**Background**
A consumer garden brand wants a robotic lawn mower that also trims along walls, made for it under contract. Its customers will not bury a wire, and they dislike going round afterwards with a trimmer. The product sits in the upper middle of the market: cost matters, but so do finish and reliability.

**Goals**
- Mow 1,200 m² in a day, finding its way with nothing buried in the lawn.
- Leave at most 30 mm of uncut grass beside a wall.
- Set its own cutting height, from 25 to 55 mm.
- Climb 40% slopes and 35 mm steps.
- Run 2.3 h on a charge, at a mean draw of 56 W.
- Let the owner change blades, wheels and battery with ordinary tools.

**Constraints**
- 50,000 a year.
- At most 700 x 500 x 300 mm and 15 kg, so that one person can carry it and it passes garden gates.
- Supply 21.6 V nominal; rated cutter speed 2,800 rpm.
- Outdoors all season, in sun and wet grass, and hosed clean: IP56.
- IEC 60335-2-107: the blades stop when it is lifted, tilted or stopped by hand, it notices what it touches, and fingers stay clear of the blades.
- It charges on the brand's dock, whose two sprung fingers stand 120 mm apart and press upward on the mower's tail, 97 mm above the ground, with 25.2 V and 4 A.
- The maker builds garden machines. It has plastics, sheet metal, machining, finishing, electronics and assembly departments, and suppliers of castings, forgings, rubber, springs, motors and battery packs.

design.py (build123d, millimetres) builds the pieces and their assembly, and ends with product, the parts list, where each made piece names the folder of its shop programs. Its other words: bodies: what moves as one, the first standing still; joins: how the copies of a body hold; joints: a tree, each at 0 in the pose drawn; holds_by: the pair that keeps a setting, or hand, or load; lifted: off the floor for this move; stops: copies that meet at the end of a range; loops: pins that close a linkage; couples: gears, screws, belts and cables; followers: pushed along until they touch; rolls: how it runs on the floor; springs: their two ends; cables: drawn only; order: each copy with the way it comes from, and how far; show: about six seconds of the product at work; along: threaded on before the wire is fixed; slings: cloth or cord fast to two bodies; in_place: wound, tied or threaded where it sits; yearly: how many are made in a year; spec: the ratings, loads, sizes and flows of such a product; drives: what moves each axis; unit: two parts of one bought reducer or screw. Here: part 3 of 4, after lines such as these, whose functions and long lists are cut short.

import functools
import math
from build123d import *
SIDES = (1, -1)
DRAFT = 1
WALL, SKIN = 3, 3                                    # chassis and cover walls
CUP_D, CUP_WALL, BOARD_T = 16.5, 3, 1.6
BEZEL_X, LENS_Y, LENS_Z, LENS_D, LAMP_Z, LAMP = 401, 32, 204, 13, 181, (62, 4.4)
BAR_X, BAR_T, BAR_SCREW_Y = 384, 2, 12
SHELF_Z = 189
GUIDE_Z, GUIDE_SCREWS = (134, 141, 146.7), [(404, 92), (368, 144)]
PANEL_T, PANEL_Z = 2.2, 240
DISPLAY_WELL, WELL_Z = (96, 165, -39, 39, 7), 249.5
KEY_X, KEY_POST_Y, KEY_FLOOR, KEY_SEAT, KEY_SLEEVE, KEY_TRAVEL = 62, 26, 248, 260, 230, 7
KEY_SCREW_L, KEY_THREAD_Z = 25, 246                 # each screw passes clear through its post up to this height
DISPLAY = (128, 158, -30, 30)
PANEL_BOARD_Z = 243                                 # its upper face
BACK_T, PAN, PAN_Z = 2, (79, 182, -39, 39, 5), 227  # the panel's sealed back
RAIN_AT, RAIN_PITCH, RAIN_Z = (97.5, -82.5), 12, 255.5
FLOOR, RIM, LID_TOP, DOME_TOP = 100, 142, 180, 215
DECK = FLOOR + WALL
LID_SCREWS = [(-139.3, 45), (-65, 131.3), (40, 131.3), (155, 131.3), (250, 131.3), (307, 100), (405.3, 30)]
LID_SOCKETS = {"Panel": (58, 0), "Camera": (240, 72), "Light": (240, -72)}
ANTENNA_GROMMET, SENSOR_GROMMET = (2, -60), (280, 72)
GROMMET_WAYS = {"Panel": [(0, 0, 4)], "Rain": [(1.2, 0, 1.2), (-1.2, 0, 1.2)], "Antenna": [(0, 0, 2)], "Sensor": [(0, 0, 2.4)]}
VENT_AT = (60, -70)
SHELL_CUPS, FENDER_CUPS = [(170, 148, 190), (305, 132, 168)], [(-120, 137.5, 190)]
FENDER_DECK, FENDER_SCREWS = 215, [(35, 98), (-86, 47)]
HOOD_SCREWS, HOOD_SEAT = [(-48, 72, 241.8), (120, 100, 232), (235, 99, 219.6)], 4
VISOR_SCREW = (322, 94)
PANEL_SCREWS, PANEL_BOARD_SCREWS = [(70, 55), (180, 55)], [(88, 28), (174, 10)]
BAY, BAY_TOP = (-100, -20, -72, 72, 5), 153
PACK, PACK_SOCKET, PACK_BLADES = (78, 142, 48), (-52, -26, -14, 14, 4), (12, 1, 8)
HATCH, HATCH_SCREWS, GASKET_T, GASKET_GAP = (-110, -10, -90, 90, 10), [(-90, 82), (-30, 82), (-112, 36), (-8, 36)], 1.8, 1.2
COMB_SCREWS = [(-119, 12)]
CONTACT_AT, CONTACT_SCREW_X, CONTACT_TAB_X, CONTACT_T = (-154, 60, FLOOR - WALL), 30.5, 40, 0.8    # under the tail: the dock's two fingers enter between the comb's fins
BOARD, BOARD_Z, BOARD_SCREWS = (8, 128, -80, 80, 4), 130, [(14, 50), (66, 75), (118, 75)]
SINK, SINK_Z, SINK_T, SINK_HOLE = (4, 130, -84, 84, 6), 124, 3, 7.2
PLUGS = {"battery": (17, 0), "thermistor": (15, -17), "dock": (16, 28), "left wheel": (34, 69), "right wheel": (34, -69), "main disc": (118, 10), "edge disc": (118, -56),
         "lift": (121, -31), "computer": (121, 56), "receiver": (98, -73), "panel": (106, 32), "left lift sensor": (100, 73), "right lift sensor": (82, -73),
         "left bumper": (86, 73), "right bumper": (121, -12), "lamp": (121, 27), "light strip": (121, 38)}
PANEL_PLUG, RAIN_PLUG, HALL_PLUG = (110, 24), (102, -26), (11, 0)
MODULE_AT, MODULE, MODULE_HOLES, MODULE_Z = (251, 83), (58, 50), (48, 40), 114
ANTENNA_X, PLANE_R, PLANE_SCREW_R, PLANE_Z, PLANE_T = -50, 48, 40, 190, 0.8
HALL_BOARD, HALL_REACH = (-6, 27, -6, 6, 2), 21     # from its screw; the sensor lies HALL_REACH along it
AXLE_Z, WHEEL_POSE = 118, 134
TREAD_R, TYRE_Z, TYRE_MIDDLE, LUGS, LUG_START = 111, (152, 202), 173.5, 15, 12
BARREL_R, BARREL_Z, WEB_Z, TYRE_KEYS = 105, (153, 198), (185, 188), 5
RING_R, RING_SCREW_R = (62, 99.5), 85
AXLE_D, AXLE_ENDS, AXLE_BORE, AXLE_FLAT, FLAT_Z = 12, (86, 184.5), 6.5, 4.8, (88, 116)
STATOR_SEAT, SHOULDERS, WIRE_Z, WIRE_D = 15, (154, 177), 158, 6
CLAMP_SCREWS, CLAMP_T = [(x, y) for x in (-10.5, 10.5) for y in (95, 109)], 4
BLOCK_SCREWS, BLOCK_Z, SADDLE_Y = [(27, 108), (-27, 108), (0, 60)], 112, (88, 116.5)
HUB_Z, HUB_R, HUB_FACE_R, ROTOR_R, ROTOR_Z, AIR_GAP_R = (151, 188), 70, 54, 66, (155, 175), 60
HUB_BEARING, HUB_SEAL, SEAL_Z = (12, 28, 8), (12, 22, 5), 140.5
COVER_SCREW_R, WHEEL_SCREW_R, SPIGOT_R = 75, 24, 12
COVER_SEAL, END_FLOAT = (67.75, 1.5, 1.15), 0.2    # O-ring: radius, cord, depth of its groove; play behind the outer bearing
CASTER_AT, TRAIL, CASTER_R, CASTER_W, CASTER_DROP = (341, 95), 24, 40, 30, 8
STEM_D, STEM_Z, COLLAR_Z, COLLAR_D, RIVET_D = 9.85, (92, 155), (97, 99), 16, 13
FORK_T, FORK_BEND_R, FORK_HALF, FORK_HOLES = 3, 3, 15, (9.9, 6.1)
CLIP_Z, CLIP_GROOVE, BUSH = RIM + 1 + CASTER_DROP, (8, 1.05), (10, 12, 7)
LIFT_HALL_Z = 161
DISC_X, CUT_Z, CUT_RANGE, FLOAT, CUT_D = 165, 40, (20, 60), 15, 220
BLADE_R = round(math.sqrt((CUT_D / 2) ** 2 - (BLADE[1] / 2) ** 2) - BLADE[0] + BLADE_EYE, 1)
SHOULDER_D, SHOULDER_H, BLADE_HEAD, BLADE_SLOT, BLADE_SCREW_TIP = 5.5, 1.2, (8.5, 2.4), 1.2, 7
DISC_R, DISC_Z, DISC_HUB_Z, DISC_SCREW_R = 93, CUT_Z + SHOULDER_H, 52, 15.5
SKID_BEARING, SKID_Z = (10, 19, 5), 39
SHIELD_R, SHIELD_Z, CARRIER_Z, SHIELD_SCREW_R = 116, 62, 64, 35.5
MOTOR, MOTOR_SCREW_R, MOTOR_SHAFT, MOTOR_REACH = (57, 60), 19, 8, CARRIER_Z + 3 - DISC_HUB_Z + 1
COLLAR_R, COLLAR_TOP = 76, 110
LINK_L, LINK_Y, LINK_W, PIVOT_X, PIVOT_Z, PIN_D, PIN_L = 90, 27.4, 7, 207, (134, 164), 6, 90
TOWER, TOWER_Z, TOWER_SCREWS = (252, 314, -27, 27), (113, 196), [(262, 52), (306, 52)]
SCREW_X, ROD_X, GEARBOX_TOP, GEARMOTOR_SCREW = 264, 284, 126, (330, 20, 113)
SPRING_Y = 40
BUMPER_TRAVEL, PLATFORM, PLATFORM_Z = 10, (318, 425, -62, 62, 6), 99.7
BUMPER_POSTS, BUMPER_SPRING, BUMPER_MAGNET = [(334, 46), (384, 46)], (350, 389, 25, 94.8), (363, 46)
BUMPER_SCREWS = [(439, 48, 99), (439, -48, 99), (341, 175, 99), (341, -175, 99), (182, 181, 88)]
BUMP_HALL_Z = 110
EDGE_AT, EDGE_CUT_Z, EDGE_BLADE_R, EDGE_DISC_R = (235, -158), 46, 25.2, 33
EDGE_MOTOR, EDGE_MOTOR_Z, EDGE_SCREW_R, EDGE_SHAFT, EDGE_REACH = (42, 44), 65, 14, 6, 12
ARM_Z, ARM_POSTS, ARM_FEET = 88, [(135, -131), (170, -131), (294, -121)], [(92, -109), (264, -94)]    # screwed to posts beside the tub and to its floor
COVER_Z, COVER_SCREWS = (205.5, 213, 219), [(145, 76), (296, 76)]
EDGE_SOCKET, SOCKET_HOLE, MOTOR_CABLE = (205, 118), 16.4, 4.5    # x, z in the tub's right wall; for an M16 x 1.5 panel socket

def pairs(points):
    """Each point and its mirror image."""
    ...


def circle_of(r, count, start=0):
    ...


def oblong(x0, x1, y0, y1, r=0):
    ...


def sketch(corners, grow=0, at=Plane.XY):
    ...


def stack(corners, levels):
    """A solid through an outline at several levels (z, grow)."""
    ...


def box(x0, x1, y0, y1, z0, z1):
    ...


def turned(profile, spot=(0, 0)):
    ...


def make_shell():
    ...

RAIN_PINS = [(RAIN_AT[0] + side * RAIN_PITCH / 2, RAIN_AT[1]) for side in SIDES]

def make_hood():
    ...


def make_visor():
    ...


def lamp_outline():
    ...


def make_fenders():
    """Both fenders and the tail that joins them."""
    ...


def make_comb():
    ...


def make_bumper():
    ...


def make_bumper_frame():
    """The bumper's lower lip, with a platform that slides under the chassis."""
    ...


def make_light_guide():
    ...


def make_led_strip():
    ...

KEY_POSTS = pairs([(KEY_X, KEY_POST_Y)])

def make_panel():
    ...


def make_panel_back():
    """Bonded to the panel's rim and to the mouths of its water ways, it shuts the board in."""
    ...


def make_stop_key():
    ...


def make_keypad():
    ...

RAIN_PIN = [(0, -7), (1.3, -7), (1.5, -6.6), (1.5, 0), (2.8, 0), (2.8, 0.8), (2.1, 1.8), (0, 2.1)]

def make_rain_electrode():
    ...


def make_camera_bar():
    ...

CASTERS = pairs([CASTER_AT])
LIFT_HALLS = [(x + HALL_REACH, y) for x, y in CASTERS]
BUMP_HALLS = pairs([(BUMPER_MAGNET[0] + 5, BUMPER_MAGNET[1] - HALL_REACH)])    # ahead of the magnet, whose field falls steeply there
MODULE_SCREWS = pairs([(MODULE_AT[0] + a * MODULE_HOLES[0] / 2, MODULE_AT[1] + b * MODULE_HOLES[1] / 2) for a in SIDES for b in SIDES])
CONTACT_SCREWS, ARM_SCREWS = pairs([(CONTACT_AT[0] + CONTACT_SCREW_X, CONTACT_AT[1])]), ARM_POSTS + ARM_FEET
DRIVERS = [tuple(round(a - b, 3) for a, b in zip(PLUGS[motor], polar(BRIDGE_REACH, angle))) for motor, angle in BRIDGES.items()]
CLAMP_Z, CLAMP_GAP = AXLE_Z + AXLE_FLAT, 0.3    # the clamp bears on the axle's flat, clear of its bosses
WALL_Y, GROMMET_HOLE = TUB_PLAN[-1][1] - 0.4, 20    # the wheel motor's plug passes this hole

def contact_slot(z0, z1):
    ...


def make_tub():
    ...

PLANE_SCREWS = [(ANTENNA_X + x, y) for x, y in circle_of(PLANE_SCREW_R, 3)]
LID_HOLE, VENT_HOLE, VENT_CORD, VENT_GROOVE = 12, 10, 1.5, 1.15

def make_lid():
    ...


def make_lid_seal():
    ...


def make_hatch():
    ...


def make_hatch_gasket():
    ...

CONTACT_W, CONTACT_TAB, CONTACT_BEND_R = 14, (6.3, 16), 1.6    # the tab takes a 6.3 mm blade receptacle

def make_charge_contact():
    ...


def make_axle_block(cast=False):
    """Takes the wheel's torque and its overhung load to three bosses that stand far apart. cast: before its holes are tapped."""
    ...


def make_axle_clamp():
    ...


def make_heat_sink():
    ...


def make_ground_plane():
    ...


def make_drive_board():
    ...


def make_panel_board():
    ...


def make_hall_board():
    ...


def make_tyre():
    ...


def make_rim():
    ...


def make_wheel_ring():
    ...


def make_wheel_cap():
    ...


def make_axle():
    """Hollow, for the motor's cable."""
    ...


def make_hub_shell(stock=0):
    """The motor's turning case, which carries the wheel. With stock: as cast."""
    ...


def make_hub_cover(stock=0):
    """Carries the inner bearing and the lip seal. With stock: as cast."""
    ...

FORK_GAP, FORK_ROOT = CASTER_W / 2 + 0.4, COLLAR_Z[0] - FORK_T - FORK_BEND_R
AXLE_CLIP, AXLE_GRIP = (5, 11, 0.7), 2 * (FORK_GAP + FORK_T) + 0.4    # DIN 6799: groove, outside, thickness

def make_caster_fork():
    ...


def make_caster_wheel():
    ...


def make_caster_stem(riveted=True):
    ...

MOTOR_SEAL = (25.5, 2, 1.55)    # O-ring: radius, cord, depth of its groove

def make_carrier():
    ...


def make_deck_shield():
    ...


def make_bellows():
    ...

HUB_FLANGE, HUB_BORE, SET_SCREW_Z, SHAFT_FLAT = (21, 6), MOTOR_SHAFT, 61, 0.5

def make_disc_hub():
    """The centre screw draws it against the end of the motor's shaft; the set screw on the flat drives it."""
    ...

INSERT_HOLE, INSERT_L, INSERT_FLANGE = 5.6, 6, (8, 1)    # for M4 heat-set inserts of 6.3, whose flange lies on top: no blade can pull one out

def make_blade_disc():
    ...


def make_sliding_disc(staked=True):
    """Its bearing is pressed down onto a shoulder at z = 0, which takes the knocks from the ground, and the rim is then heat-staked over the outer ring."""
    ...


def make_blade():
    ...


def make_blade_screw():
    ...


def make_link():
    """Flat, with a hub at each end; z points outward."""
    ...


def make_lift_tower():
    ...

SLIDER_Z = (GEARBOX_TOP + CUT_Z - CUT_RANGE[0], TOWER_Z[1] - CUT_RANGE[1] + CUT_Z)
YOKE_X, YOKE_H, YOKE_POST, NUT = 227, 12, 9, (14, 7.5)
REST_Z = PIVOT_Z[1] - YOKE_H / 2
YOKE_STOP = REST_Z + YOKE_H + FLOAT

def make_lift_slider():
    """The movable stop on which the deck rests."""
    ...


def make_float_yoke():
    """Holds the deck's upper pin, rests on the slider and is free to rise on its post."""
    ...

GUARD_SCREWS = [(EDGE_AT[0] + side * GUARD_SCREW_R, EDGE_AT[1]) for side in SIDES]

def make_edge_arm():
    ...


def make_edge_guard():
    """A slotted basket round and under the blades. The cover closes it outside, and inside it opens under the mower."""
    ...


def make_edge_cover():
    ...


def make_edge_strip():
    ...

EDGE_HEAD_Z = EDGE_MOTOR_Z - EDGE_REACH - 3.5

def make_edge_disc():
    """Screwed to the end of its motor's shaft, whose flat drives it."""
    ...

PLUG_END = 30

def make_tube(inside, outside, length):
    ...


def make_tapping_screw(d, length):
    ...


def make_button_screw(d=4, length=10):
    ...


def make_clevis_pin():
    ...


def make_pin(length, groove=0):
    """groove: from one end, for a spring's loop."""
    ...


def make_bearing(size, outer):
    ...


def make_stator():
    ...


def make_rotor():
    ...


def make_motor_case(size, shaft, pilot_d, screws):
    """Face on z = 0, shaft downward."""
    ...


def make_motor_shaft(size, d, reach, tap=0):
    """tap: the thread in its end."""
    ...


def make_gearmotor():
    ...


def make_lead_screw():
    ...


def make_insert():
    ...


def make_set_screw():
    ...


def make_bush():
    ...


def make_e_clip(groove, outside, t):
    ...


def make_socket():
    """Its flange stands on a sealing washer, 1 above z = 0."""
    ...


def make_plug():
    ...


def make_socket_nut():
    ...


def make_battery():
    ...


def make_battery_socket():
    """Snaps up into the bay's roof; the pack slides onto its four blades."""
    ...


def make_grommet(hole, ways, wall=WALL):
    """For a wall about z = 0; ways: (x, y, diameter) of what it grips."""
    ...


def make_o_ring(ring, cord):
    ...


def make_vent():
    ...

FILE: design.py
def make_block(length, width, height, r=2):
    with BuildPart() as block:
        extrude(sketch(oblong(-length / 2, length / 2, -width / 2, width / 2, r)), height, dir=(0, 0, 1))
    return block.part


def make_module(fins):
    """A small board under a shield can or a finned heat spreader."""
    with BuildPart() as module:
        extrude(sketch(oblong(-MODULE[0] / 2, MODULE[0] / 2, -MODULE[1] / 2, MODULE[1] / 2, 3)), BOARD_T, dir=(0, 0, 1))
        add([box(-18, 18, -20, 20, 1, 6), *(box(x - 0.8, x + 0.8, -20, 20, 5, 20) for x in range(-15, 16, 5) if fins)])
        with GridLocations(*MODULE_HOLES, 2, 2):
            Hole(1.6)
    return module.part


def make_lift_sensor():
    x0, x1, y0, y1, r = HALL_BOARD
    with BuildPart() as sensor:
        extrude(sketch(oblong(*HALL_BOARD)), BOARD_T, dir=(0, 0, 1))
        extrude(sketch(oblong(-x0, x1, y0, y1, r)), 4, dir=(0, 0, 1))
        Hole(1.6)
    return sensor.part

def make_camera():
    front = BEZEL_X + 0.8 - BAR_X - BAR_T
    with BuildPart() as camera:
        extrude(sketch(oblong(-10, 10, -10, 10, 2)), 7, dir=(0, 0, 1))
        add(turned([(0, 6), (LENS_D / 2, 6), (LENS_D / 2, front), (4.5, front), (3.6, front - 0.8), (2, front - 0.1), (0, front + 0.1)]))
    return camera.part


def make_lamp():
    return Plane.YZ * stack(lamp_outline(), [(BEZEL_X - SKIN - 3, 0.1), (BEZEL_X + 0.3, 0.1)])


# ---------------------------------------------------------------- places
UP, DOWN, AHEAD, BACK = [0, 0, 1], [0, 0, -1], [1, 0, 0], [-1, 0, 0]
FLIP, FORWARD = Rot(180, 0, 0), Rot(0, 90, 0) * Rot(0, 0, 90)
AXLES = [Pos(0, 0, AXLE_Z) * Rot(-90 * side, 0, 0) for side in SIDES]
WHEELS = [at * Rot(0, 0, -side * WHEEL_POSE) for at, side in zip(AXLES, SIDES)]
SHAFTS = [at * Rot(0, 0, 90 + 90 * side) for at, side in zip(AXLES, SIDES)]
SWIVELS = [Pos(x, y, 0) for x, y in CASTERS]
DISC, EDGE, SIDEWAYS = Pos(DISC_X, 0, 0), Pos(*EDGE_AT, 0), Rot(90, 0, 0)
SOCKET = Pos(EDGE_SOCKET[0], -WALL_Y, EDGE_SOCKET[1]) * Rot(90 + DRAFT, 0, 0)
SOCKETS = {name: Pos(*spot, LID_TOP) for name, spot in LID_SOCKETS.items()}
CONTACTS, HALF_TURNS = [Pos(*spot) for spot in pairs([CONTACT_AT])], [Rot(0, 0, 90 - 90 * side) for side in SIDES]
BLADES = [*(DISC * Rot(0, 0, 120 * k) * Pos(BLADE_R, 0, CUT_Z) for k in range(3)), *(EDGE * Rot(0, 0, 180 * k) * Pos(EDGE_BLADE_R, 0, EDGE_CUT_Z) for k in range(2))]
PINS = [(x, z) for z in PIVOT_Z for x in (PIVOT_X, PIVOT_X + LINK_L)]
MOTOR_SCREWS, EDGE_MOTOR_SCREWS = circle_of(MOTOR_SCREW_R, 4, 45), circle_of(EDGE_SCREW_R, 3, 30)
SPRING_FROM, SPRING_TO = Vector(PINS[3][0], SPRING_Y, PINS[3][1]), Vector(PINS[0][0], SPRING_Y, PINS[0][1])
FLOAT_SPRING = {"wire": 1, "outer": 9, "active_coils": 50, "free_length": 66, "fitted_length": round((SPRING_TO - SPRING_FROM).length - PIN_D, 1), "ends": "hooks"}
BUMP_SPRING = {"wire": 0.9, "outer": 9, "active_coils": 12, "free_length": 48, "fitted_length": BUMPER_SPRING[1] - BUMPER_SPRING[0] - 0.1, "ends": "closed"}
KEY_SPRING = {"wire": 0.6, "outer": 8.6, "active_coils": 4, "free_length": 15, "fitted_length": KEY_SEAT - KEY_FLOOR, "ends": "closed"}


def make_spring(spring):
    return make_tube(spring["outer"] - 2 * spring["wire"], spring["outer"], spring["fitted_length"])


def from_above(spots, z=None):
    return [Pos(p[0], p[1], p[2] if z is None else z) for p in spots]


def from_below(spots, z=None):
    return [at * FLIP for at in from_above(spots, z)]


def sunk(spots, depth):
    return [(x, y, z - depth) for x, y, z in spots]


if __name__ == "__main__":
    screw, small_screw, button_screw, washer = make_tapping_screw(4, 12), make_tapping_screw(2.9, 8), make_button_screw(), make_tube(4.3, 12, 1)
    tyre, rim, wheel_ring, wheel_cap = make_tyre(), make_rim(), make_wheel_ring(), make_wheel_cap()
    axle, hub_shell, hub_cover, stator, rotor, axle_clamp = make_axle(), make_hub_shell(), make_hub_cover(), make_stator(), make_rotor(), make_axle_clamp()
    fork, caster_wheel, stem, bush, e_clip = make_caster_fork(), make_caster_wheel(), make_caster_stem(), make_bush(), make_e_clip(CLIP_GROOVE[0], 16, 1)
    link, blade, blade_screw, contact, hall_board, electrode = make_link(), make_blade(), make_blade_screw(), make_charge_contact(), make_hall_board(), make_rain_electrode()
    socket, plug, axle_block = make_socket(), make_plug(), make_axle_block()
    hub_bearings = [at * Pos(0, 0, z) for at in AXLES for z in (SHOULDERS[0] - HUB_BEARING[2], SHOULDERS[1])]
    assembly = Compound(children=[
        Location() * make_tub(),  # Tub-1
        Location() * make_lid(),  # Lid-1
        Location() * make_lid_seal(),  # Lid seal-1
        *[at * screw for at in from_above(pairs(LID_SCREWS), RIM + WALL)],  # Lid screw
        Pos(*ANTENNA_GROMMET, LID_TOP - WALL / 2) * make_grommet(LID_HOLE, GROMMET_WAYS["Antenna"]),  # Antenna grommet-1
        *[at * make_grommet(LID_HOLE, GROMMET_WAYS["Sensor"]) for at in from_above(pairs([SENSOR_GROMMET]), LID_TOP - WALL / 2)],  # Sensor grommet
        SOCKETS["Panel"] * socket,  # Panel socket-1
        SOCKETS["Panel"] * plug,  # Panel plug-1
        SOCKETS["Camera"] * socket,  # Camera socket-1
        SOCKETS["Camera"] * plug,  # Camera plug-1
        SOCKETS["Light"] * socket,  # Light socket-1
        SOCKETS["Light"] * plug,  # Light plug-1
        *[at * Pos(0, 0, -0.1) * make_tube(16, 21, 1.2) for at in (SOCKET, *SOCKETS.values())],  # Socket seal
        *[at * Pos(0, 0, -WALL - 3.04) * make_socket_nut() for at in (SOCKET, *SOCKETS.values())],  # Socket nut
        Pos(*VENT_AT, LID_TOP) * make_vent(),  # Vent-1
        Pos(*VENT_AT, LID_TOP + VENT_GROOVE / 2) * make_o_ring((VENT_HOLE + VENT_CORD) / 2, VENT_CORD),  # Vent seal-1
        Pos(ANTENNA_X, 0, PLANE_Z) * make_ground_plane(),  # Ground plane-1
        Pos(ANTENNA_X, 0, PLANE_Z + PLANE_T) * make_block(50, 50, 16, 20),  # Satellite antenna-1
        *[Pos(170, side * 90, LID_TOP - WALL - 1) * make_block(50, 12, 1) for side in SIDES],  # Radio antenna
        *[at * small_screw for at in from_above(PLANE_SCREWS, PLANE_Z + PLANE_T)],  # Antenna screw
        # covers
        Location() * make_shell(),  # Shell-1
        Location() * make_hood(),  # Hood-1
        Location() * make_visor(),  # Visor-1
        Location() * make_fenders(),  # Fenders-1
        Location() * make_comb(),  # Comb guard-1
        Location() * make_light_guide(),  # Light guide-1
        Location() * make_led_strip(),  # LED strip-1
        *[at * screw for at in from_below(sunk(pairs(SHELL_CUPS + FENDER_CUPS), CUP_WALL))],  # Cover screw
        *[at * screw for at in from_below(pairs(FENDER_SCREWS), FENDER_DECK - SKIN)],  # Fender screw
        *[at * screw for at in from_below(sunk(pairs(HOOD_SCREWS), HOOD_SEAT))],  # Hood screw
        *[at * screw for at in from_below(pairs([VISOR_SCREW]), SHELF_Z - 2.45)],  # Visor screw
        *[at * screw for at in from_below(pairs(COMB_SCREWS), FLOOR - WALL)],  # Comb screw
        *[at * small_screw for at in from_below(pairs(GUIDE_SCREWS), GUIDE_Z[2] - 2.2)],  # Guide screw
        # camera
        Pos(BAR_X, 0, LENS_Z) * FORWARD * make_camera_bar(),  # Camera bar-1
        *[Pos(BAR_X + BAR_T, side * LENS_Y, LENS_Z) * FORWARD * make_camera() for side in SIDES],  # Camera
        Location() * make_lamp(),  # Camera lamp-1
        *[Pos(BAR_X, side * BAR_SCREW_Y, LENS_Z) * Rot(0, -90, 0) * screw for side in SIDES],  # Camera screw
        # controls
        Location() * make_panel(),  # Control panel-1
        Location() * make_panel_back(),  # Panel back-1
        Pos(*PANEL_PLUG, PAN_Z + BACK_T / 2) * FLIP * make_grommet(LID_HOLE, GROMMET_WAYS["Panel"], BACK_T),  # Panel grommet-1
        Pos(*RAIN_PLUG, PAN_Z + BACK_T / 2) * FLIP * make_grommet(LID_HOLE, GROMMET_WAYS["Rain"], BACK_T),  # Rain grommet-1
        Location() * make_keypad(),  # Keypad-1
        Pos(0, 0, PANEL_BOARD_Z - BOARD_T) * make_panel_board(),  # Panel board-1
        Pos((DISPLAY[0] + DISPLAY[1]) / 2, 0, PANEL_BOARD_Z) * make_block(DISPLAY[1] - DISPLAY[0], 2 * DISPLAY[3], WELL_Z - PANEL_BOARD_Z),  # Display-1
        *[at * small_screw for at in from_below(pairs(PANEL_BOARD_SCREWS), PANEL_BOARD_Z - BOARD_T)],  # Panel board screw
        *[at * small_screw for at in from_below(pairs(PANEL_SCREWS), PANEL_Z)],  # Panel screw
        Location() * make_stop_key(),  # Stop key-1
        Pos(KEY_X, 0, KEY_FLOOR + KEY_TRAVEL) * make_tube(0, 8, 3),  # Key magnet-1
        *[at * make_spring(KEY_SPRING) for at in from_above(KEY_POSTS, KEY_FLOOR)],  # Key spring
        *[at * washer for at in from_below(KEY_POSTS, KEY_SLEEVE)],  # Key washer
        *[at * make_tapping_screw(2.9, KEY_SCREW_L) for at in from_below(KEY_POSTS, KEY_SLEEVE - 1)],  # Key screw
        *[at * electrode for at in from_above(RAIN_PINS, RAIN_Z)],  # Rain electrode
        # bumper
        Location() * make_bumper(),  # Bumper-1
        Location() * make_bumper_frame(),  # Bumper frame-1
        *[at * screw for at in from_below(sunk(BUMPER_SCREWS, CUP_WALL))],  # Bumper screw
        *[at * make_tube(0, 8, 3) for at in from_above(pairs([BUMPER_MAGNET]), PLATFORM_Z - 3)],  # Bumper magnet
        *[Pos(BUMPER_SPRING[0] + 0.05, side * BUMPER_SPRING[2], BUMPER_SPRING[3]) * FORWARD * make_spring(BUMP_SPRING) for side in SIDES],  # Bumper spring
        *[at * make_tube(4.3, 20, 1) for at in from_below(pairs(BUMPER_POSTS), PLATFORM_Z - WALL - 0.3)],  # Slide washer
        *[at * screw for at in from_below(pairs(BUMPER_POSTS), PLATFORM_Z - WALL - 1.3)],  # Slide screw
        # drive wheels
        *[at * tyre for at in WHEELS],  # Tyre
        *[at * rim for at in WHEELS],  # Rim
        *[at * wheel_ring for at in WHEELS],  # Wheel ring
        *[at * wheel_cap for at in WHEELS],  # Wheel cap
        *[at * spot * screw for at in WHEELS for spot in from_below(circle_of(RING_SCREW_R, 4, 60), WEB_Z[0])],  # Ring screw
        *[at * spot * button_screw for at in WHEELS for spot in from_above(circle_of(WHEEL_SCREW_R, 4), HUB_Z[1] + 3)],  # Wheel screw
        *[at * hub_shell for at in WHEELS],  # Hub shell
        *[at * hub_cover for at in WHEELS],  # Hub cover
        *[at * spot * screw for at in WHEELS for spot in from_below(circle_of(COVER_SCREW_R, 4, 45), HUB_Z[0] - 3)],  # Hub screw
        *[at * Pos(0, 0, HUB_Z[0] - COVER_SEAL[2] + COVER_SEAL[1] / 2) * make_o_ring(*COVER_SEAL[:2]) for at in WHEELS],  # Cover seal
        *[at * rotor for at in WHEELS],  # Wheel rotor
        *[at * stator for at in AXLES],  # Wheel stator
        *[at * axle for at in SHAFTS],  # Axle
        *[at * make_bearing(HUB_BEARING, False) for at in hub_bearings],  # Hub bearing inner ring
        *[at * make_bearing(HUB_BEARING, True) for at in hub_bearings],  # Hub bearing outer ring
        *[at * Pos(0, 0, SEAL_Z) * make_tube(*HUB_SEAL) for at in AXLES],  # Hub seal
        *[at * axle_block for at in HALF_TURNS],  # Axle block
        *[at * screw for at in from_above(pairs(BLOCK_SCREWS), BLOCK_Z + WALL)],  # Block screw
        *[at * Pos(0, 0, CLAMP_Z) * axle_clamp for at in HALF_TURNS],  # Axle clamp
        *[at * make_button_screw(4, 12) for at in from_above(pairs(CLAMP_SCREWS), CLAMP_Z + CLAMP_T)],  # Clamp screw
        *[at * Pos(0, 0, WALL_Y - WALL / 2) * make_grommet(GROMMET_HOLE, [(0, 0, AXLE_D)]) for at in AXLES],  # Axle grommet
        # casters
        *[at * fork for at in SWIVELS],  # Caster fork
        *[at * Pos(-TRAIL, 0, CASTER_R) * SIDEWAYS * caster_wheel for at in SWIVELS],  # Caster wheel
        *[at * Pos(-TRAIL, FORK_GAP + FORK_T, CASTER_R) * SIDEWAYS * make_clevis_pin() for at in SWIVELS],  # Caster axle
        *[at * Pos(-TRAIL, FORK_GAP + FORK_T - AXLE_GRIP, CASTER_R) * SIDEWAYS * make_e_clip(*AXLE_CLIP) for at in SWIVELS],  # Axle clip
        *[at * stem for at in SWIVELS],  # Caster stem
        *[at * seat * bush for at in SWIVELS for seat in (Pos(0, 0, FLOOR), Pos(0, 0, RIM) * FLIP)],  # Caster bush
        *[at * Pos(0, 0, CLIP_Z) * Rot(0, 0, 90) * e_clip for at in SWIVELS],  # Stem clip
        *[at * Pos(0, 0, STEM_Z[1]) * make_tube(0, 8, 3) for at in SWIVELS],  # Stem magnet
        # lift
        Location() * make_lift_tower(),  # Lift tower-1
        Location() * make_lift_slider(),  # Lift slider-1
        Location() * make_float_yoke(),  # Float yoke-1
        Pos(YOKE_X, 0, YOKE_STOP) * washer,  # Yoke washer-1
        Pos(YOKE_X, 0, YOKE_STOP + 1) * screw,  # Yoke screw-1
        Location() * make_gearmotor(),  # Lift gearmotor-1
        Pos(SCREW_X, 0, 0) * make_lead_screw(),  # Lead screw-1
        Pos(SCREW_X, 0, SLIDER_Z[0]) * make_tube(8.1, *NUT),  # Lead nut-1
        Pos(ROD_X, 0, GEARBOX_TOP + 0.2) * make_pin(80),  # Guide rod-1
        *[at * screw for at in from_above(pairs(TOWER_SCREWS + [GEARMOTOR_SCREW]), TOWER_Z[0] + WALL)],  # Lift screw
        *[Pos(PIVOT_X, side * LINK_Y, z) * Rot(-90 * side, 0, 0) * link for z in PIVOT_Z for side in SIDES],  # Lift link
        *[Pos(x, PIN_L / 2, z) * SIDEWAYS * make_pin(PIN_L, PIN_L / 2 - SPRING_Y) for x, z in PINS],  # Link pin
        Plane(SPRING_FROM, z_dir=SPRING_TO - SPRING_FROM).location * Pos(0, 0, PIN_D / 2) * make_spring(FLOAT_SPRING),  # Float spring-1
        # cutting deck
        DISC * make_carrier(),  # Motor carrier-1
        DISC * Pos(0, 0, CARRIER_Z + 3 - MOTOR_SEAL[2] + MOTOR_SEAL[1] / 2) * make_o_ring(*MOTOR_SEAL[:2]),  # Motor seal-1
        DISC * make_deck_shield(),  # Deck shield-1
        DISC * make_bellows(),  # Bellows-1
        DISC * Pos(0, 0, DECK + 1) * make_tube(2 * COLLAR_R + 8.6, 2 * COLLAR_R + 11, 4.8),  # Bellows band-1
        DISC * Pos(0, 0, CARRIER_Z + 3) * make_motor_case(MOTOR, MOTOR_SHAFT, 21.8, MOTOR_SCREWS),  # Blade motor-1
        DISC * Pos(0, 0, CARRIER_Z + 3) * make_motor_shaft(MOTOR, MOTOR_SHAFT, MOTOR_REACH, 4),  # Blade motor rotor-1
        *[DISC * at * button_screw for at in from_below(MOTOR_SCREWS, CARRIER_Z)],  # Motor screw
        *[DISC * at * screw for at in from_below(circle_of(SHIELD_SCREW_R, 3, 60), CARRIER_Z - 3)],  # Shield screw
        DISC * make_disc_hub(),  # Disc hub-1
        DISC * Pos(0, MOTOR_SHAFT / 2 - SHAFT_FLAT + 5, SET_SCREW_Z) * Rot(-90, 0, 0) * make_set_screw(),  # Hub set screw-1
        DISC * make_blade_disc(),  # Blade disc-1
        *[DISC * at * button_screw for at in from_below(circle_of(DISC_SCREW_R, 3, 60), DISC_HUB_Z - 3)],  # Disc screw
        DISC * Pos(0, 0, SKID_Z) * make_sliding_disc(),  # Sliding disc-1
        DISC * Pos(0, 0, SKID_Z) * make_bearing(SKID_BEARING, False),  # Disc bearing inner ring-1
        DISC * Pos(0, 0, SKID_Z) * make_bearing(SKID_BEARING, True),  # Disc bearing outer ring-1
        DISC * Pos(0, 0, SKID_Z) * FLIP * washer,  # Centre washer-1
        DISC * Pos(0, 0, SKID_Z - 1) * FLIP * make_button_screw(4, 20),  # Centre screw-1
        *[at * blade for at in BLADES],  # Blade
        *[at * blade_screw for at in BLADES],  # Blade screw
        *[at * Pos(0, 0, SHOULDER_H) * FLIP * make_insert() for at in BLADES],  # Blade insert
        # edge module
        Location() * make_edge_arm(),  # Edge arm-1
        Location() * make_edge_guard(),  # Edge guard-1
        *[at * screw for at in from_below(GUARD_SCREWS, ARM_Z - 2 * WALL)],  # Guard screw
        SIDEWAYS * make_edge_cover(),  # Edge cover-1
        SIDEWAYS * make_edge_strip(),  # Edge strip-1
        EDGE * make_edge_disc(),  # Edge disc-1
        EDGE * Pos(0, 0, EDGE_MOTOR_Z) * make_motor_case(EDGE_MOTOR, EDGE_SHAFT, 15.8, EDGE_MOTOR_SCREWS),  # Edge motor-1
        EDGE * Pos(0, 0, EDGE_MOTOR_Z) * make_motor_shaft(EDGE_MOTOR, EDGE_SHAFT, EDGE_REACH, 3),  # Edge motor rotor-1
        EDGE * Pos(0, 0, EDGE_HEAD_Z) * FLIP * make_button_screw(3),  # Edge disc screw-1
        *[EDGE * at * button_screw for at in from_below(EDGE_MOTOR_SCREWS, EDGE_MOTOR_Z - WALL)],  # Edge motor screw
        *[Pos(x, 3 - COVER_Z[0], z) * Rot(-90, 0, 0) * screw for x, z in COVER_SCREWS],  # Edge cover screw
        *[at * screw for at in from_below(ARM_SCREWS, FLOOR - CUP_WALL)],  # Edge arm screw
        SOCKET * socket,  # Edge socket-1
        SOCKET * plug,  # Edge plug-1
        # supply and boards
        Location() * make_battery(),  # Battery-1
        Location() * make_battery_socket(),  # Battery socket-1
        *[Pos((BAY[0] + BAY[1]) / 2, side * 45, DECK + PACK[2]) * make_block(60, 30, 3) for side in SIDES],  # Battery pad
        Location() * make_hatch(),  # Battery hatch-1
        Pos(0, 0, FLOOR - GASKET_GAP) * make_hatch_gasket(),  # Hatch gasket-1
        *[at * screw for at in from_below(pairs(HATCH_SCREWS), FLOOR - GASKET_GAP - WALL)],  # Hatch screw
        *[at * contact for at in CONTACTS],  # Charge contact
        *[Pos(0, (side - 1) * CONTACT_AT[1], 0) * contact_slot(FLOOR, DECK).cut(CONTACTS[0] * contact) for side in SIDES],  # Contact potting
        *[at * screw for at in from_below(CONTACT_SCREWS, CONTACT_AT[2])],  # Contact screw
        Pos(0, 0, SINK_Z) * make_heat_sink(),  # Heat sink-1
        *[at * make_block(20, 20, BOARD_Z - SINK_Z - SINK_T + 0.4) for at in from_above(DRIVERS, SINK_Z + SINK_T)],  # Thermal pad
        Pos(0, 0, BOARD_Z) * make_drive_board(),  # Drive board-1
        Pos(*MODULE_AT, MODULE_Z) * make_module(True),  # Computing module-1
        Pos(MODULE_AT[0], -MODULE_AT[1], MODULE_Z) * make_module(False),  # RTK receiver-1
        *[at * small_screw for at in from_above(pairs(BOARD_SCREWS), BOARD_Z + BOARD_T) + from_above(MODULE_SCREWS, MODULE_Z + BOARD_T)],  # Board screw
        *[at * Rot(0, 0, 180) * make_lift_sensor() for at in from_above(LIFT_HALLS, LIFT_HALL_Z)],  # Lift sensor
        *[at * Rot(0, 0, 90 * side) * hall_board for at, side in zip(from_above(BUMP_HALLS, BUMP_HALL_Z), SIDES)],  # Hall board
        *[at * small_screw for at in from_above(LIFT_HALLS, LIFT_HALL_Z + BOARD_T) + from_above(BUMP_HALLS, BUMP_HALL_Z + BOARD_T)],  # Sensor screw
    ])


# ---------------------------------------------------------------- harness
PLUG_Z, BEND = BOARD_Z + BOARD_T + 7, 3.2    # cables bend on this many diameters' radius
SERVICE_LOOP = 45                            # the short leads under the lid loop so far aside, so that a hand can plug them while it is held above the tub


def cable(d, *corners, body="chassis", finish="black rubber"):
    """Straight from corner to corner, and rounded at each. It starts on body."""
    spots = [Vector(p) for p in corners]
    ways = [(b - a).normalized() for a, b in zip(spots, spots[1:])]
    path = [(spots[0], ways[0])]
    for corner, before, after in zip(spots[1:], ways, ways[1:]):
        turn = before.get_angle(after)
        reach, steps = BEND * d * math.tan(math.radians(turn / 2)), math.ceil(turn / 22.6)
        bend = Edge.make_tangent_arc(corner - before * reach, before, corner + after * reach)
        path += [(bend @ (k / steps), bend % (k / steps)) for k in range(steps + 1)]
    path.append((spots[-1], ways[-1]))
    return {"d": d, "finish": finish, "through": [[on, [round(v, 3) for v in p], [round(v, 4) for v in way]] for on, (p, way) in zip([body] + ["chassis"] * len(path), path)]}


def down_to(plug, height, aside=0):
    """The last two corners of a cable that ends at a plug of the drive board."""
    x, y = PLUGS[plug]
    return [(x, y + aside, height), (x, y + aside, PLUG_Z)]


def upright(spot, *heights):
    return [(*spot[:2], z) for z in heights]


def side_cables(hand, side, module):
    flip = lambda *points: [(x, side * y, z) for x, y, z in points]
    edge, top, tab = MODULE_AT[0] - 24, MODULE_Z + BOARD_T, (CONTACT_AT[0] + CONTACT_TAB_X + 2, CONTACT_AT[1])
    sensor = (LIFT_HALLS[0][0] - HALL_BOARD[1], CASTER_AT[1], LIFT_HALL_Z + 2)
    return [
        cable(1.4, *flip((0, JACKET_END, AXLE_Z), (0, WIRE_Z, AXLE_Z), (0, WIRE_Z, AXLE_Z + AIR_GAP_R - 14))),
        cable(MOTOR_CABLE, *flip((0, JACKET_END, AXLE_Z), *upright((0, PLUGS["left wheel"][1]), AXLE_Z, 157)), *down_to(f"{hand} wheel", 157)),
        cable(2, *flip(*upright(tab, CONTACT_AT[2] + CONTACT_TAB[1] - 2, 162), (-10, 48, 164)), *down_to("dock", 166, 2 * side), finish="red rubber" if side > 0 else "black rubber"),
        cable(2.4, *flip(sensor, (324, *sensor[1:]), (318, 78, 174), (312, 70, 194), *upright(SENSOR_GROMMET, 194, 160), (255, 96, 161)), *down_to(f"{hand} lift sensor", 162)),
        cable(2.4, *flip(*upright((BUMP_HALLS[0][0], BUMP_HALLS[0][1] + HALL_PLUG[0]), BUMP_HALL_Z + 6, 128), (318, 55, 146), (170, 56, 150)), *down_to(f"{hand} bumper", 150)),
        cable(1.2, *flip((190, 90, LID_TOP - WALL - 1), (200, 91, 170), *upright((edge + SERVICE_LOOP, 102), 170, 148), *upright((edge, MODULE_AT[1] + 12), 148, top))),
        cable(3, *flip(*upright((edge, MODULE_AT[1]), top, 152)), *down_to(module, 155)),
    ]


def looped_to(socket, k):
    """The loop in which one of two leads lies on the lid, so that the body can be lifted to reach their plug."""
    x, y = LID_SOCKETS[socket]
    side, low, high = math.copysign(1, y), 191 + 1.5 * k, 221 - 1.5 * k
    return [(300, side * 85, low), (x - 27 + 1.5 * k, side * 85, low), (x - 27 + 1.5 * k, y + 6 * side, high), *upright((x - 1.3 * k, y), high, LID_TOP + PLUG_END)]


def from_socket(socket, height, aside=0):
    x, y = LID_SOCKETS[socket]
    return upright((x, y + aside), LID_TOP - 10, height)


PANEL_PLUG_Z, MODULE_TOP, JACKET_END = PANEL_BOARD_Z - BOARD_T - 5, MODULE_Z + BOARD_T, WIRE_Z - 10
CABLES = [
    *side_cables("left", 1, "computer"), *side_cables("right", -1, "receiver"),
    cable(4.5, (PACK_SOCKET[1], 4, BAY_TOP + 7), *down_to("battery", BAY_TOP + 7), finish="red rubber"),
    cable(2, (PACK_SOCKET[1], -7, BAY_TOP + 7), *down_to("thermistor", BAY_TOP + 7)),
    cable(5, (DISC_X + 10, 0, CARRIER_Z + 3 + MOTOR[1]), (192, 2, 204), *upright((158, 19), 204, 158), *down_to("main disc", 158), body="deck"),
    cable(MOTOR_CABLE, *upright((EDGE_AT[0] + 9, EDGE_AT[1] - 11), EDGE_MOTOR_Z + EDGE_MOTOR[1], 130), *((SOCKET * Pos(0, 0, z)).position for z in (PLUG_END + 17, PLUG_END))),
    cable(MOTOR_CABLE, *((SOCKET * Pos(0, 0, z)).position for z in (-10, -26)), (160, -74, 156), *down_to("edge disc", 156)),
    cable(3, (338, 0, 128), (338, 0, 140), (322, -46, 140), (200, -52, 140), (160, -44, 154), *down_to("lift", 154)),
    cable(4, *upright(PANEL_PLUG, PANEL_PLUG_Z, 192), (PANEL_PLUG[0], 66, 192), (20, 66, 192), (20, 10, 226), *upright(LID_SOCKETS["Panel"], 226, LID_TOP + PLUG_END)),
    cable(4, *from_socket("Panel", 155), *((x, -SERVICE_LOOP, 155) for x, _ in (LID_SOCKETS["Panel"], PLUGS["panel"])), *down_to("panel", 155)),
    *(cable(1.2, *upright(spot, RAIN_Z + RAIN_PIN[0][1], 238), *upright((RAIN_PLUG[0] + way[0], RAIN_PLUG[1]), 212, PANEL_PLUG_Z)) for spot, way in zip(RAIN_PINS, GROMMET_WAYS["Rain"])),
    *(cable(2.4, (BAR_X + BAR_T, side * LENS_Y, LENS_Z), (372, side * LENS_Y, LENS_Z), *way, *looped_to("Camera", -side))
      for side, way in ((1, [(332, 64, 203)]), (-1, [(350, 20, 208), (332, 64, 207)]))),
    *(cable(2.4, *from_socket("Camera", 159, 1.3 * side), *upright((LID_SOCKETS["Camera"][0] - SERVICE_LOOP, 66 + 2 * side), 159, 142),
            *upright((MODULE_AT[0] + 24, MODULE_AT[1] + 6 * side), 142, MODULE_TOP)) for side in SIDES),
    cable(2, (BEZEL_X - SKIN - 3, 0, LAMP_Z), (370, 0, LAMP_Z), (338, -64, 198), *looped_to("Light", 1)),
    cable(2, (428, -1.6, 140), (412, -1.6, 151), (395, -1.6, 164.5), (365, -20, 174), (338, -64, 195), *looped_to("Light", -1)),
    *(cable(2, *from_socket("Light", z, 1.3 * side), (135, -60 + 1.3 * side, z), *down_to(plug, z)) for plug, side, z in (("lamp", 1, 161), ("light strip", -1, 163))),
    cable(2, (ANTENNA_X + 18, -18, PLANE_Z + 6), *upright(ANTENNA_GROMMET, PLANE_Z + 6, 163), (60, -92, 163), (195, -102, 144), *upright((MODULE_AT[0] - 24, 10 - MODULE_AT[1]), 140, MODULE_TOP)),
]


# ---------------------------------------------------------------- the product
def some(name, count, first=1):
    return [f"{name}-{k}" for k in range(first, first + count)]


def put(copies, way=None, travel=40):
    return {"put": [copies] if isinstance(copies, str) else copies, **({"from": way, "travel": travel} if way else {})}

def group(name, *steps):
    return {"group": name, "steps": list(steps)}


def made(name, material, finish, **words):
    return {name: {"folder": name.lower().replace(" ", "_"), "material": material, "finish": finish, **words}}


def bought(names, what, **words):
    return {name: {"bought": what, **words} for name in names.split(", ")}


def tapped(spots, z0, z1, d=4, pitch=0.7, male=False):
    return [{"male": male, "d": d, "pitch": pitch, "from": [x, y, z0], "to": [x, y, z1]} for x, y in spots]


HANDS = [("left", 1, 1), ("right", 2, -1)]
SOCKET_OUT, SOCKET_IN = ([round(way * v, 4) for v in Plane(SOCKET).z_dir] for way in SIDES)
DARK, GRAPHITE, SILVER, RED, BLACK = "#333335 plastic", "#404042 plastic", "#a9a7ad paint", "#c8282a plastic", "#1c1c1e plastic"
POLES = {"Edge": "Y-coded, 4 poles of 6 A and 4 of 0.5 A", "Panel": "A-coded, 12 poles of 1.5 A", "Camera": "X-coded, 8 poles of 0.5 A", "Light": "A-coded, 4 poles of 4 A"}
HUB_MOTOR = "frameless outer-rotor BLDC motor 120 x 18, 24 V 40 W, 4 N m, with Hall sensors as encoder"
BLADE_MOTOR = "sealed BLDC motor 57 x 60, 24 V 75 W, 0.25 N m, with Hall sensors as encoder, two 608 bearings and lip seal"
SIDE_MOTOR = "sealed BLDC motor 42 x 44, 24 V 30 W, 0.08 N m, with Hall sensors as encoder, two bearings and lip seal"
LIFT_UNIT = "lead screw actuator: DC motor 24 V 3 W with encoder and suppression capacitors, worm gear 50:1, Tr8x2 screw, knurled brass nut"


def hub_motor(hand, k, side):
    out, inward = [0, side, 0], [0, -side, 0]
    bearing = lambda n: [f"Hub bearing inner ring-{n}", f"Hub bearing outer ring-{n}"]
    return [group(f"{hand} hub shell", put(f"Hub shell-{k}"), put(f"Wheel rotor-{k}", inward)),
            group(f"{hand} hub cover", put(f"Hub cover-{k}"), put([f"Hub seal-{k}", f"Cover seal-{k}"], out)),
            group(f"{hand} hub motor", put(f"Axle-{k}"), put(f"Wheel stator-{k}", out), put(bearing(2 * k), out), put(bearing(2 * k - 1), inward, 80),
                  put(f"@{hand} hub shell", out, 60), put(f"@{hand} hub cover", inward, 80), put(some("Hub screw", 4, 4 * k - 3), inward), put(f"Axle grommet-{k}", inward, 50)),
            put(f"@{hand} hub motor", out, 80)]


def caster(hand, k, side):
    return [group(f"{hand} caster", put(f"Caster fork-{k}"), put(f"Caster stem-{k}", UP), put(f"Caster wheel-{k}", DOWN, 70), put(f"Caster axle-{k}", [0, 1, 0], 50),
                  put(f"Axle clip-{k}", BACK, 14), put(f"Stem magnet-{k}", UP)),
            put(f"@{hand} caster", DOWN, 80), put(f"Stem clip-{k}", [0, -1, 0], 14)]


def wheel(hand, k, side):
    out = [0, side, 0]
    return [group(f"{hand} wheel", put(f"Rim-{k}"), put(f"Tyre-{k}", out, 60), put(f"Wheel ring-{k}", out), put(some("Ring screw", 4, 4 * k - 3), [0, -side, 0], 50)),
            put(f"@{hand} wheel", out, 60), put(some("Wheel screw", 4, 4 * k - 3), out), put(f"Wheel cap-{k}", out)]


product = {
    "name": "Robotic lawn mower with edge cutter",
    "yearly": 50000,
    "pieces": {
        **made("Tub", "PC-ABS", "#4a4a4c plastic"), **made("Lid", "PC-ABS", BLACK), **made("Shell", "PC-ABS", SILVER), **made("Hood", "ASA", GRAPHITE),
        **made("Visor", "ASA", "#0c0c0e plastic"), **made("Fenders", "ASA", DARK), **made("Comb guard", "PP", DARK), **made("Light guide", "PC", "#efe6ee plastic"),
        **made("Bumper", "PP", GRAPHITE), **made("Bumper frame", "PP-GF30", DARK), **made("Control panel", "PC", "#101012 plastic"), **made("Stop key", "ASA", RED),
        **made("Keypad", "silicone", "#3a3a3c rubber"), **made("Rain electrode", "stainless steel 304", "stainless steel"), **made("Camera bar", "aluminium 5052-H32", "aluminium"),
        **made("Tyre", "rubber NR", "#242424 rubber"), **made("Rim", "PP-GF30", BLACK), **made("Wheel ring", "ASA", SILVER), **made("Wheel cap", "ASA", DARK),
        **made("Axle", "stainless steel 303", "stainless steel"), **made("Hub shell", "aluminium A380", "aluminium"), **made("Hub cover", "aluminium A380", "aluminium"),
        **made("Axle block", "aluminium A380", "aluminium"), **made("Panel back", "PC", BLACK), **made("Edge guard", "PA6-GF30", BLACK),
        **made("Axle clamp", "structural steel S355", "zinc steel"), **made("Caster fork", "mild steel S235", "black paint"), **made("Caster wheel", "PA6", BLACK),
        **made("Caster stem", "stainless steel 304", "stainless steel", set=True), **made("Lift tower", "PA6-GF30", BLACK), **made("Lift slider", "acetal (POM)", "white plastic"),
        **made("Lift link", "PA6-GF30", BLACK), **made("Motor carrier", "PP-GF30", BLACK), **made("Deck shield", "PP-GF30", DARK), **made("Bellows", "rubber EPDM", "black rubber"),
        **made("Disc hub", "aluminium 6061-T6", "aluminium"), **made("Blade disc", "PA6-GF30", BLACK), **made("Sliding disc", "PA6-GF30", DARK, set=True),
        **made("Blade", "stainless steel 420", "stainless steel"), **made("Blade screw", "stainless steel 304", "stainless steel",
            threads=[{"male": True, "d": 4, "pitch": 0.7, "from": [0, 0, BLADE_SCREW_TIP], "to": [0, 0, SHOULDER_H + 0.7]}]),
        **made("Edge arm", "PP-GF30", BLACK), **made("Edge cover", "ASA", DARK), **made("Edge strip", "ASA", RED), **made("Edge disc", "PA6-GF30", BLACK),
        **made("Battery hatch", "PP-GF30", DARK), **made("Hatch gasket", "foam", "black rubber"), **made("Charge contact", "phosphor bronze", "nickel"),
        **made("Ground plane", "galvanised steel DX51D", "zinc steel"), **made("Heat sink", "aluminium 5052-H32", "aluminium"), **made("Float yoke", "PA6-GF30", BLACK),
        **made("Float spring", "stainless steel 304", "stainless steel"), **made("Bumper spring", "stainless steel 304", "stainless steel"), **made("Key spring", "stainless steel 304", "stainless steel"),
        **made("Drive board", "FR4", "green plastic"), **made("Panel board", "FR4", "green plastic"), **made("Hall board", "FR4", "green plastic"),
        **bought("Lid screw, Cover screw, Fender screw, Hood screw, Visor screw, Comb screw, Camera screw, Bumper screw, Slide screw, Ring screw, Hub screw, Block screw, Lift screw, "
                 "Yoke screw, Shield screw, Edge cover screw, Edge arm screw, Guard screw, Hatch screw, Contact screw", "TAPPING 4x12", finish="stainless steel"),
        **bought("Antenna screw, Guide screw, Panel board screw, Panel screw, Board screw, Sensor screw", "TAPPING 2.9x8", finish="stainless steel"),
        **bought("Key screw", f"TAPPING 2.9x{KEY_SCREW_L}", finish="stainless steel"),
        **bought("Wheel screw, Motor screw, Disc screw, Edge motor screw", "ISO7380 M4x10", finish="stainless steel"), **bought("Edge disc screw", "ISO7380 M3x10", finish="stainless steel"),
        **bought("Clamp screw", "ISO7380 M4x12", finish="stainless steel"), **bought("Centre screw", "ISO7380 M4x20", finish="stainless steel"),
        **bought("Slide washer", "penny washer 4.3 x 20 x 1", finish="stainless steel", material="stainless steel 304"),
        **bought("Key washer, Yoke washer, Centre washer", "wide washer 4.3 x 12 x 1 to ISO 7093", finish="stainless steel", material="stainless steel 304"),
        **bought("Hub bearing inner ring, Hub bearing outer ring", "sealed ball bearing 6001-2RS", finish="steel"),
        **bought("Disc bearing inner ring, Disc bearing outer ring", "sealed ball bearing 6800-2RS", finish="stainless steel"),
        **bought("Key magnet, Stem magnet, Bumper magnet", "MAGNET 8x3"), **bought("Stem clip", "DIN6799 8", finish="stainless steel"), **bought("Axle clip", "DIN6799 5", finish="stainless steel"),
        **bought("Blade insert", "flanged knurled heat-set brass insert M4x7 with relieved mouth", finish="brass", material="brass", threads=tapped([(0, 0)], -1, -INSERT_L - INSERT_FLANGE[1])),
        **bought("Hub set screw", "ISO4026 M4x5", finish="stainless steel"), **bought("Motor seal", "ORING 49x2", finish="black rubber"), **bought("Vent seal", "ORING 10x1.5", finish="black rubber"),
        **bought("Cover seal", "ORING 134x1.5", finish="black rubber"), **bought("Socket seal", "sealing washer 16 x 21 x 1.2", finish="black rubber", material="rubber EPDM"),
        **{f"{name} socket": {"bought": f"sealed panel socket M12, {poles}", "finish": "nickel", "material": "brass",
                              "threads": tapped([(0, 0)], -10, 0, 16, 1.5, True) + tapped([(0, 0)], 13, 4, 12, 1, True)} for name, poles in POLES.items()},
        **{f"{name} plug": {"bought": f"sealed cable plug M12, {poles}", "finish": BLACK, "material": "PA6", "threads": tapped([(0, 0)], 4.8, 14, 12, 1)} for name, poles in POLES.items()},
        **bought("Socket nut", "lock nut M16 x 1.5", finish="nickel", material="brass", threads=tapped([(0, 0)], 0, 3, 16, 1.5)),
        **bought("Battery socket", "snap-in blade connector for battery packs, 4 poles, 30 A", finish=BLACK, material="PA6"),
        **bought("Contact potting", "polyurethane potting compound", finish="black rubber", material="TPE"),
        **bought("Guide rod", "knurled pin 6 x 80", finish="stainless steel", material="stainless steel 304"),
        **bought("Link pin", "knurled pin 6 x 90 with spring groove", finish="stainless steel", material="stainless steel 304"),
        **bought("Caster axle", "clevis pin 6 x 40 with clip groove", finish="stainless steel", material="stainless steel 304"),
        **bought("Caster bush", "flanged plain bush 10 x 12 x 7", finish="#d8d0a8 plastic", material="acetal (POM)"),
        **bought("Hub seal", "radial lip seal 12 x 22 x 5", finish="black rubber", material="rubber NBR"),
        **bought("Lid seal", "closed-cell foam sealing cord 3 mm, joined to a ring", finish="black rubber", material="foam"),
        **{f"{name} grommet": {"bought": f"slit sealing grommet for a 12 mm hole, {len(ways)} x {ways[0][2]} mm cable", "finish": "black rubber", "material": "rubber EPDM"}
           for name, ways in GROMMET_WAYS.items()},
        **bought("Axle grommet", "grommet 12 x 20", finish="black rubber", material="rubber EPDM"),
        **bought("Vent", "snap-in membrane vent IP67", finish=BLACK, material="PA6"), **bought("Bellows band", "boot clamp band 4.8 wide", finish=BLACK, material="PA6"),
        **bought("Thermal pad", "self-adhesive thermal gap pad 20 x 20, 3 W/m K", finish="#8fa3c8 rubber", material="silicone"),
        **bought("Battery pad", "self-adhesive foam pad 60 x 30 x 3", finish="black rubber", material="foam"),
        **bought("Wheel stator", HUB_MOTOR, finish="copper", grams=930), **bought("Wheel rotor", HUB_MOTOR, finish="steel", grams=330),
        **bought("Blade motor", BLADE_MOTOR, finish="aluminium", grams=470, threads=tapped(MOTOR_SCREWS, 0, 9)),
        **bought("Blade motor rotor", BLADE_MOTOR, finish="steel", grams=195, threads=tapped([(0, 0)], -MOTOR_REACH, 8.5 - MOTOR_REACH)),
        **bought("Edge motor", SIDE_MOTOR, finish="black paint", grams=210, threads=tapped(EDGE_MOTOR_SCREWS, 0, 9)),
        **bought("Edge motor rotor", SIDE_MOTOR, finish="steel", grams=68, threads=tapped([(0, 0)], -EDGE_REACH, 8.5 - EDGE_REACH, 3, 0.5)),
        **bought("Lift gearmotor", LIFT_UNIT, finish="zinc steel", grams=170), **bought("Lead screw", LIFT_UNIT, finish="stainless steel", grams=28),
        **bought("Lead nut", LIFT_UNIT, finish="brass", grams=6.5),
        **bought("Battery", "lithium-ion battery pack 21.6 V 6 Ah, 6S2P, with protection board, thermistor and 20 A fuse", finish="#2a62c8 plastic", grams=1000),
        **bought("Computing module", "vision computing module 5 V 6 W with heat spreader, Wi-Fi and Bluetooth", finish="aluminium", grams=60),
        **bought("RTK receiver", "RTK satellite receiver module 5 V 1 W with correction radio", finish="green plastic", grams=25),
        **bought("Satellite antenna", "dual-band satellite patch antenna 50 x 50", finish="#d8d0c0 plastic", grams=85),
        **bought("Radio antenna", "self-adhesive flat antenna 50 x 12", finish=BLACK, grams=2),
        **bought("Lift sensor", "potted linear Hall sensor with flange and lead, IP67, 3.3 V, 30 mV/mT", finish=BLACK, grams=3),
        **bought("Camera", "sealed camera module, 120 degree lens, 3.3 V 0.5 W", finish="#14161c plastic", grams=9),
        **bought("Camera lamp", "sealed LED light bar 5 V 1 W", finish="#55565c plastic", grams=4), **bought("LED strip", "sealed self-adhesive LED strip 5 V 1.5 W", finish="white plastic", grams=8),
        **bought("Display", "LED display module 60 x 30 with smoked window, I2C, 5 V 0.3 W", finish="#26262a plastic", grams=12),
    },
    "bodies": {
        "chassis": ["Tub-1"],
        **{f"{hand} wheel": [*(f"{name}-{k}" for name in ("Rim", "Tyre", "Wheel ring", "Wheel cap", "Hub shell", "Hub cover", "Wheel rotor", "Hub seal", "Cover seal")),
                             *some("Hub bearing outer ring", 2, 2 * k - 1),
                             *(copy for name in ("Ring screw", "Wheel screw", "Hub screw") for copy in some(name, 4, 4 * k - 3))] for hand, k, _ in HANDS},
        **{f"{hand} caster": [f"{name}-{k}" for name in ("Caster fork", "Caster stem", "Caster axle", "Axle clip", "Stem clip", "Stem magnet")] for hand, k, _ in HANDS},
        **{f"{hand} caster wheel": [f"Caster wheel-{k}"] for hand, k, _ in HANDS},
        "bumper": ["Bumper frame-1", "Bumper-1", *some("Bumper screw", len(BUMPER_SCREWS)), *some("Bumper magnet", 2)],
        "stop key": ["Stop key-1", "Key magnet-1", *some("Key washer", 2), *some("Key screw", 2)],
        "lead screw": ["Lead screw-1"],
        "slider": ["Lift slider-1", "Lead nut-1", "Yoke washer-1", "Yoke screw-1"],
        "yoke": ["Float yoke-1"],
        "lower links": [*some("Lift link", 2), *some("Link pin", 2)],
        "upper links": [*some("Lift link", 2, 3), *some("Link pin", 2, 3)],
        "deck": ["Motor carrier-1", "Motor seal-1", "Deck shield-1", "Blade motor-1", *some("Motor screw", 4), *some("Shield screw", 3)],
        "disc": ["Disc hub-1", "Hub set screw-1", "Blade motor rotor-1", "Blade disc-1", "Disc bearing inner ring-1", "Centre washer-1",
                 "Centre screw-1", *some("Disc screw", 3), *some("Blade screw", 3), *some("Blade insert", 3)],
        "sliding disc": ["Sliding disc-1", "Disc bearing outer ring-1"],
        "edge disc": ["Edge disc-1", "Edge motor rotor-1", "Edge disc screw-1", *some("Blade screw", 2, 4), *some("Blade insert", 2, 4)],
        **{f"blade {k}": [f"Blade-{k}"] for k in range(1, len(BLADES) + 1)},
    },
    # The bumper's magnets are only a light press; the tub's floor, 0.3 above them, keeps them in their pockets
    # Every machine screw and the set screw go in with thread-locking compound
    "joins": [
        *([f"{a}-{k}", f"{b}-{k}", how] for k in (1, 2) for a, b, how in (
            ("Wheel stator", "Axle", "press"), ("Wheel rotor", "Hub shell", "glue"), ("Hub seal", "Hub cover", "press"), ("Wheel cap", "Rim", "snap"), ("Caster stem", "Caster fork", "stake"),
            ("Axle clip", "Caster axle", "snap"), ("Axle clamp", "Axle", "clamp"), ("Stem clip", "Caster stem", "snap"), ("Stem magnet", "Caster stem", "glue"))),
        *([copy, "Tub-1", "press"] for copy in some("Caster bush", 4)), *([copy, "Heat sink-1", "glue"] for copy in some("Thermal pad", len(DRIVERS))),
        *([f"Lift link-{first + a}", f"Link pin-{first + b}", "press"] for first in (1, 3) for a in (0, 1) for b in (0, 1)),
        *([f"Blade insert-{k}", "Blade disc-1" if k < 4 else "Edge disc-1", "press"] for k in range(1, 6)),
        *([copy, host, how] for name, host, how in (("Camera", "Camera bar-1", "glue"), ("Rain electrode", "Hood-1", "press"), ("Radio antenna", "Lid-1", "glue"),
            ("Battery pad", "Tub-1", "glue"), ("Contact potting", "Tub-1", "glue"), ("Bumper magnet", "Bumper frame-1", "press")) for copy in some(name, 2)),
        *([copy, "Lid-1", "press"] for copy in ("Antenna grommet-1", *some("Sensor grommet", 2))), *([copy, "Tub-1", "press"] for copy in some("Axle grommet", 2)),
        ["Key magnet-1", "Stop key-1", "glue"], ["Camera lamp-1", "Visor-1", "glue"], ["LED strip-1", "Light guide-1", "glue"], ["Display-1", "Panel board-1", "solder"],
        ["Satellite antenna-1", "Ground plane-1", "glue"], ["Vent-1", "Lid-1", "snap"], ["Edge strip-1", "Edge cover-1", "glue"], ["Guide rod-1", "Lift tower-1", "press"],
        ["Lead nut-1", "Lift slider-1", "press"], ["Display-1", "Control panel-1", "glue"], ["Battery socket-1", "Tub-1", "snap"],
        ["Sliding disc-1", "Disc bearing outer ring-1", "stake"], ["Bellows band-1", "Bellows-1", "clamp"],
        ["Panel back-1", "Control panel-1", "glue"], ["Panel grommet-1", "Panel back-1", "press"], ["Rain grommet-1", "Panel back-1", "press"],
    ],
    "joints": [
        *({"name": f"{hand} wheel", "type": "hinge", "on": "chassis", "moves": f"{hand} wheel", "at": [0, side * TYRE_MIDDLE, AXLE_Z], "axis": [0, 1, 0]} for hand, _, side in HANDS),
        # the ground holds each caster up, and it drops when the mower is lifted
        *({"name": f"{hand} caster", "type": "turn-slide", "on": "chassis", "moves": f"{hand} caster", "at": [*CASTERS[k - 1], FLOOR], "axis": UP, "range": [-CASTER_DROP, 0],
           "lifted": True, "holds_by": "load"} for hand, k, _ in HANDS),
        *({"name": f"{hand} caster wheel", "type": "hinge", "on": f"{hand} caster", "moves": f"{hand} caster wheel", "at": [CASTER_AT[0] - TRAIL, side * CASTER_AT[1], CASTER_R], "axis": [0, 1, 0]}
          for hand, _, side in HANDS),
        {"name": "cut height", "type": "slide", "on": "chassis", "moves": "slider", "at": [SCREW_X, 0, REST_Z], "axis": UP, "range": [z - CUT_Z for z in CUT_RANGE]},
        {"name": "lead screw", "type": "hinge", "on": "chassis", "moves": "lead screw", "at": [SCREW_X, 0, GEARBOX_TOP], "axis": UP},
        {"name": "deck float", "type": "slide", "on": "slider", "moves": "yoke", "at": [YOKE_X, 0, REST_Z], "axis": UP, "range": [0, FLOAT]},
        {"name": "upper links", "type": "hinge", "on": "chassis", "moves": "upper links", "at": [PINS[3][0], 0, PINS[3][1]], "axis": [0, 1, 0]},
        {"name": "deck pivot", "type": "hinge", "on": "upper links", "moves": "deck", "at": [PINS[2][0], 0, PINS[2][1]], "axis": [0, 1, 0]},
        {"name": "lower links", "type": "hinge", "on": "chassis", "moves": "lower links", "at": [PINS[1][0], 0, PINS[1][1]], "axis": [0, 1, 0]},
        {"name": "main disc", "type": "hinge", "on": "deck", "moves": "disc", "at": [DISC_X, 0, CARRIER_Z], "axis": UP},
        {"name": "sliding disc", "type": "hinge", "on": "disc", "moves": "sliding disc", "at": [DISC_X, 0, SKID_Z], "axis": UP},
        {"name": "edge disc", "type": "hinge", "on": "chassis", "moves": "edge disc", "at": [*EDGE_AT, EDGE_MOTOR_Z], "axis": UP},
        *({"name": f"blade {k}", "type": "hinge", "on": "disc" if k < 4 else "edge disc", "moves": f"blade {k}", "at": list(at.position), "axis": UP} for k, at in enumerate(BLADES, 1)),
        # the play in its slots also lets the bumper yaw, so that the sensor on the side of the knock answers first
        {"name": "bumper", "type": "slide", "on": "chassis", "moves": "bumper", "at": [BUMPER_MAGNET[0], 0, PLATFORM_Z], "axis": BACK, "range": [0, BUMPER_TRAVEL]},
        {"name": "stop key", "type": "slide", "on": "chassis", "moves": "stop key", "at": [KEY_X, 0, KEY_FLOOR], "axis": DOWN, "range": [0, KEY_TRAVEL]},
    ],
    "stops": [
        *({"joint": "bumper", "at": at, "between": ["Bumper frame-1", "Tub-1"]} for at in (0, BUMPER_TRAVEL)),
        {"joint": "deck float", "at": 0, "between": ["Float yoke-1", "Lift slider-1"]}, {"joint": "deck float", "at": FLOAT, "between": ["Float yoke-1", "Yoke washer-1"]},
        {"joint": "stop key", "at": 0, "between": ["Key washer-1", "Control panel-1"]}, {"joint": "stop key", "at": KEY_TRAVEL, "between": ["Stop key-1", "Control panel-1"]},
        {"joint": "cut height", "at": CUT_RANGE[0] - CUT_Z, "between": ["Lift slider-1", "Lift gearmotor-1"]},
        {"joint": "cut height", "at": CUT_RANGE[1] - CUT_Z, "between": ["Lift slider-1", "Lift tower-1"]},
        *({"joint": f"{hand} caster.slide", "at": at, "between": [f"{name}-{k}", f"Caster bush-{2 * k - n}"]}
          for hand, k, _ in HANDS for at, name, n in ((0, "Caster stem", 1), (-CASTER_DROP, "Stem clip", 0))),
    ],
    "loops": [{"between": ["deck", "lower links"], "at": [PINS[0][0], 0, PINS[0][1]], "axis": [0, 1, 0]},
              {"between": ["yoke", "upper links"], "type": "slot", "at": [PINS[2][0], 0, PINS[2][1]], "axis": [0, 1, 0], "along": AHEAD}],
    "couples": [{"follows": "lead screw", "drive": "cut height", "ratio": -180, "between": ["Lead screw-1", "Lead nut-1"], "unit": True}],
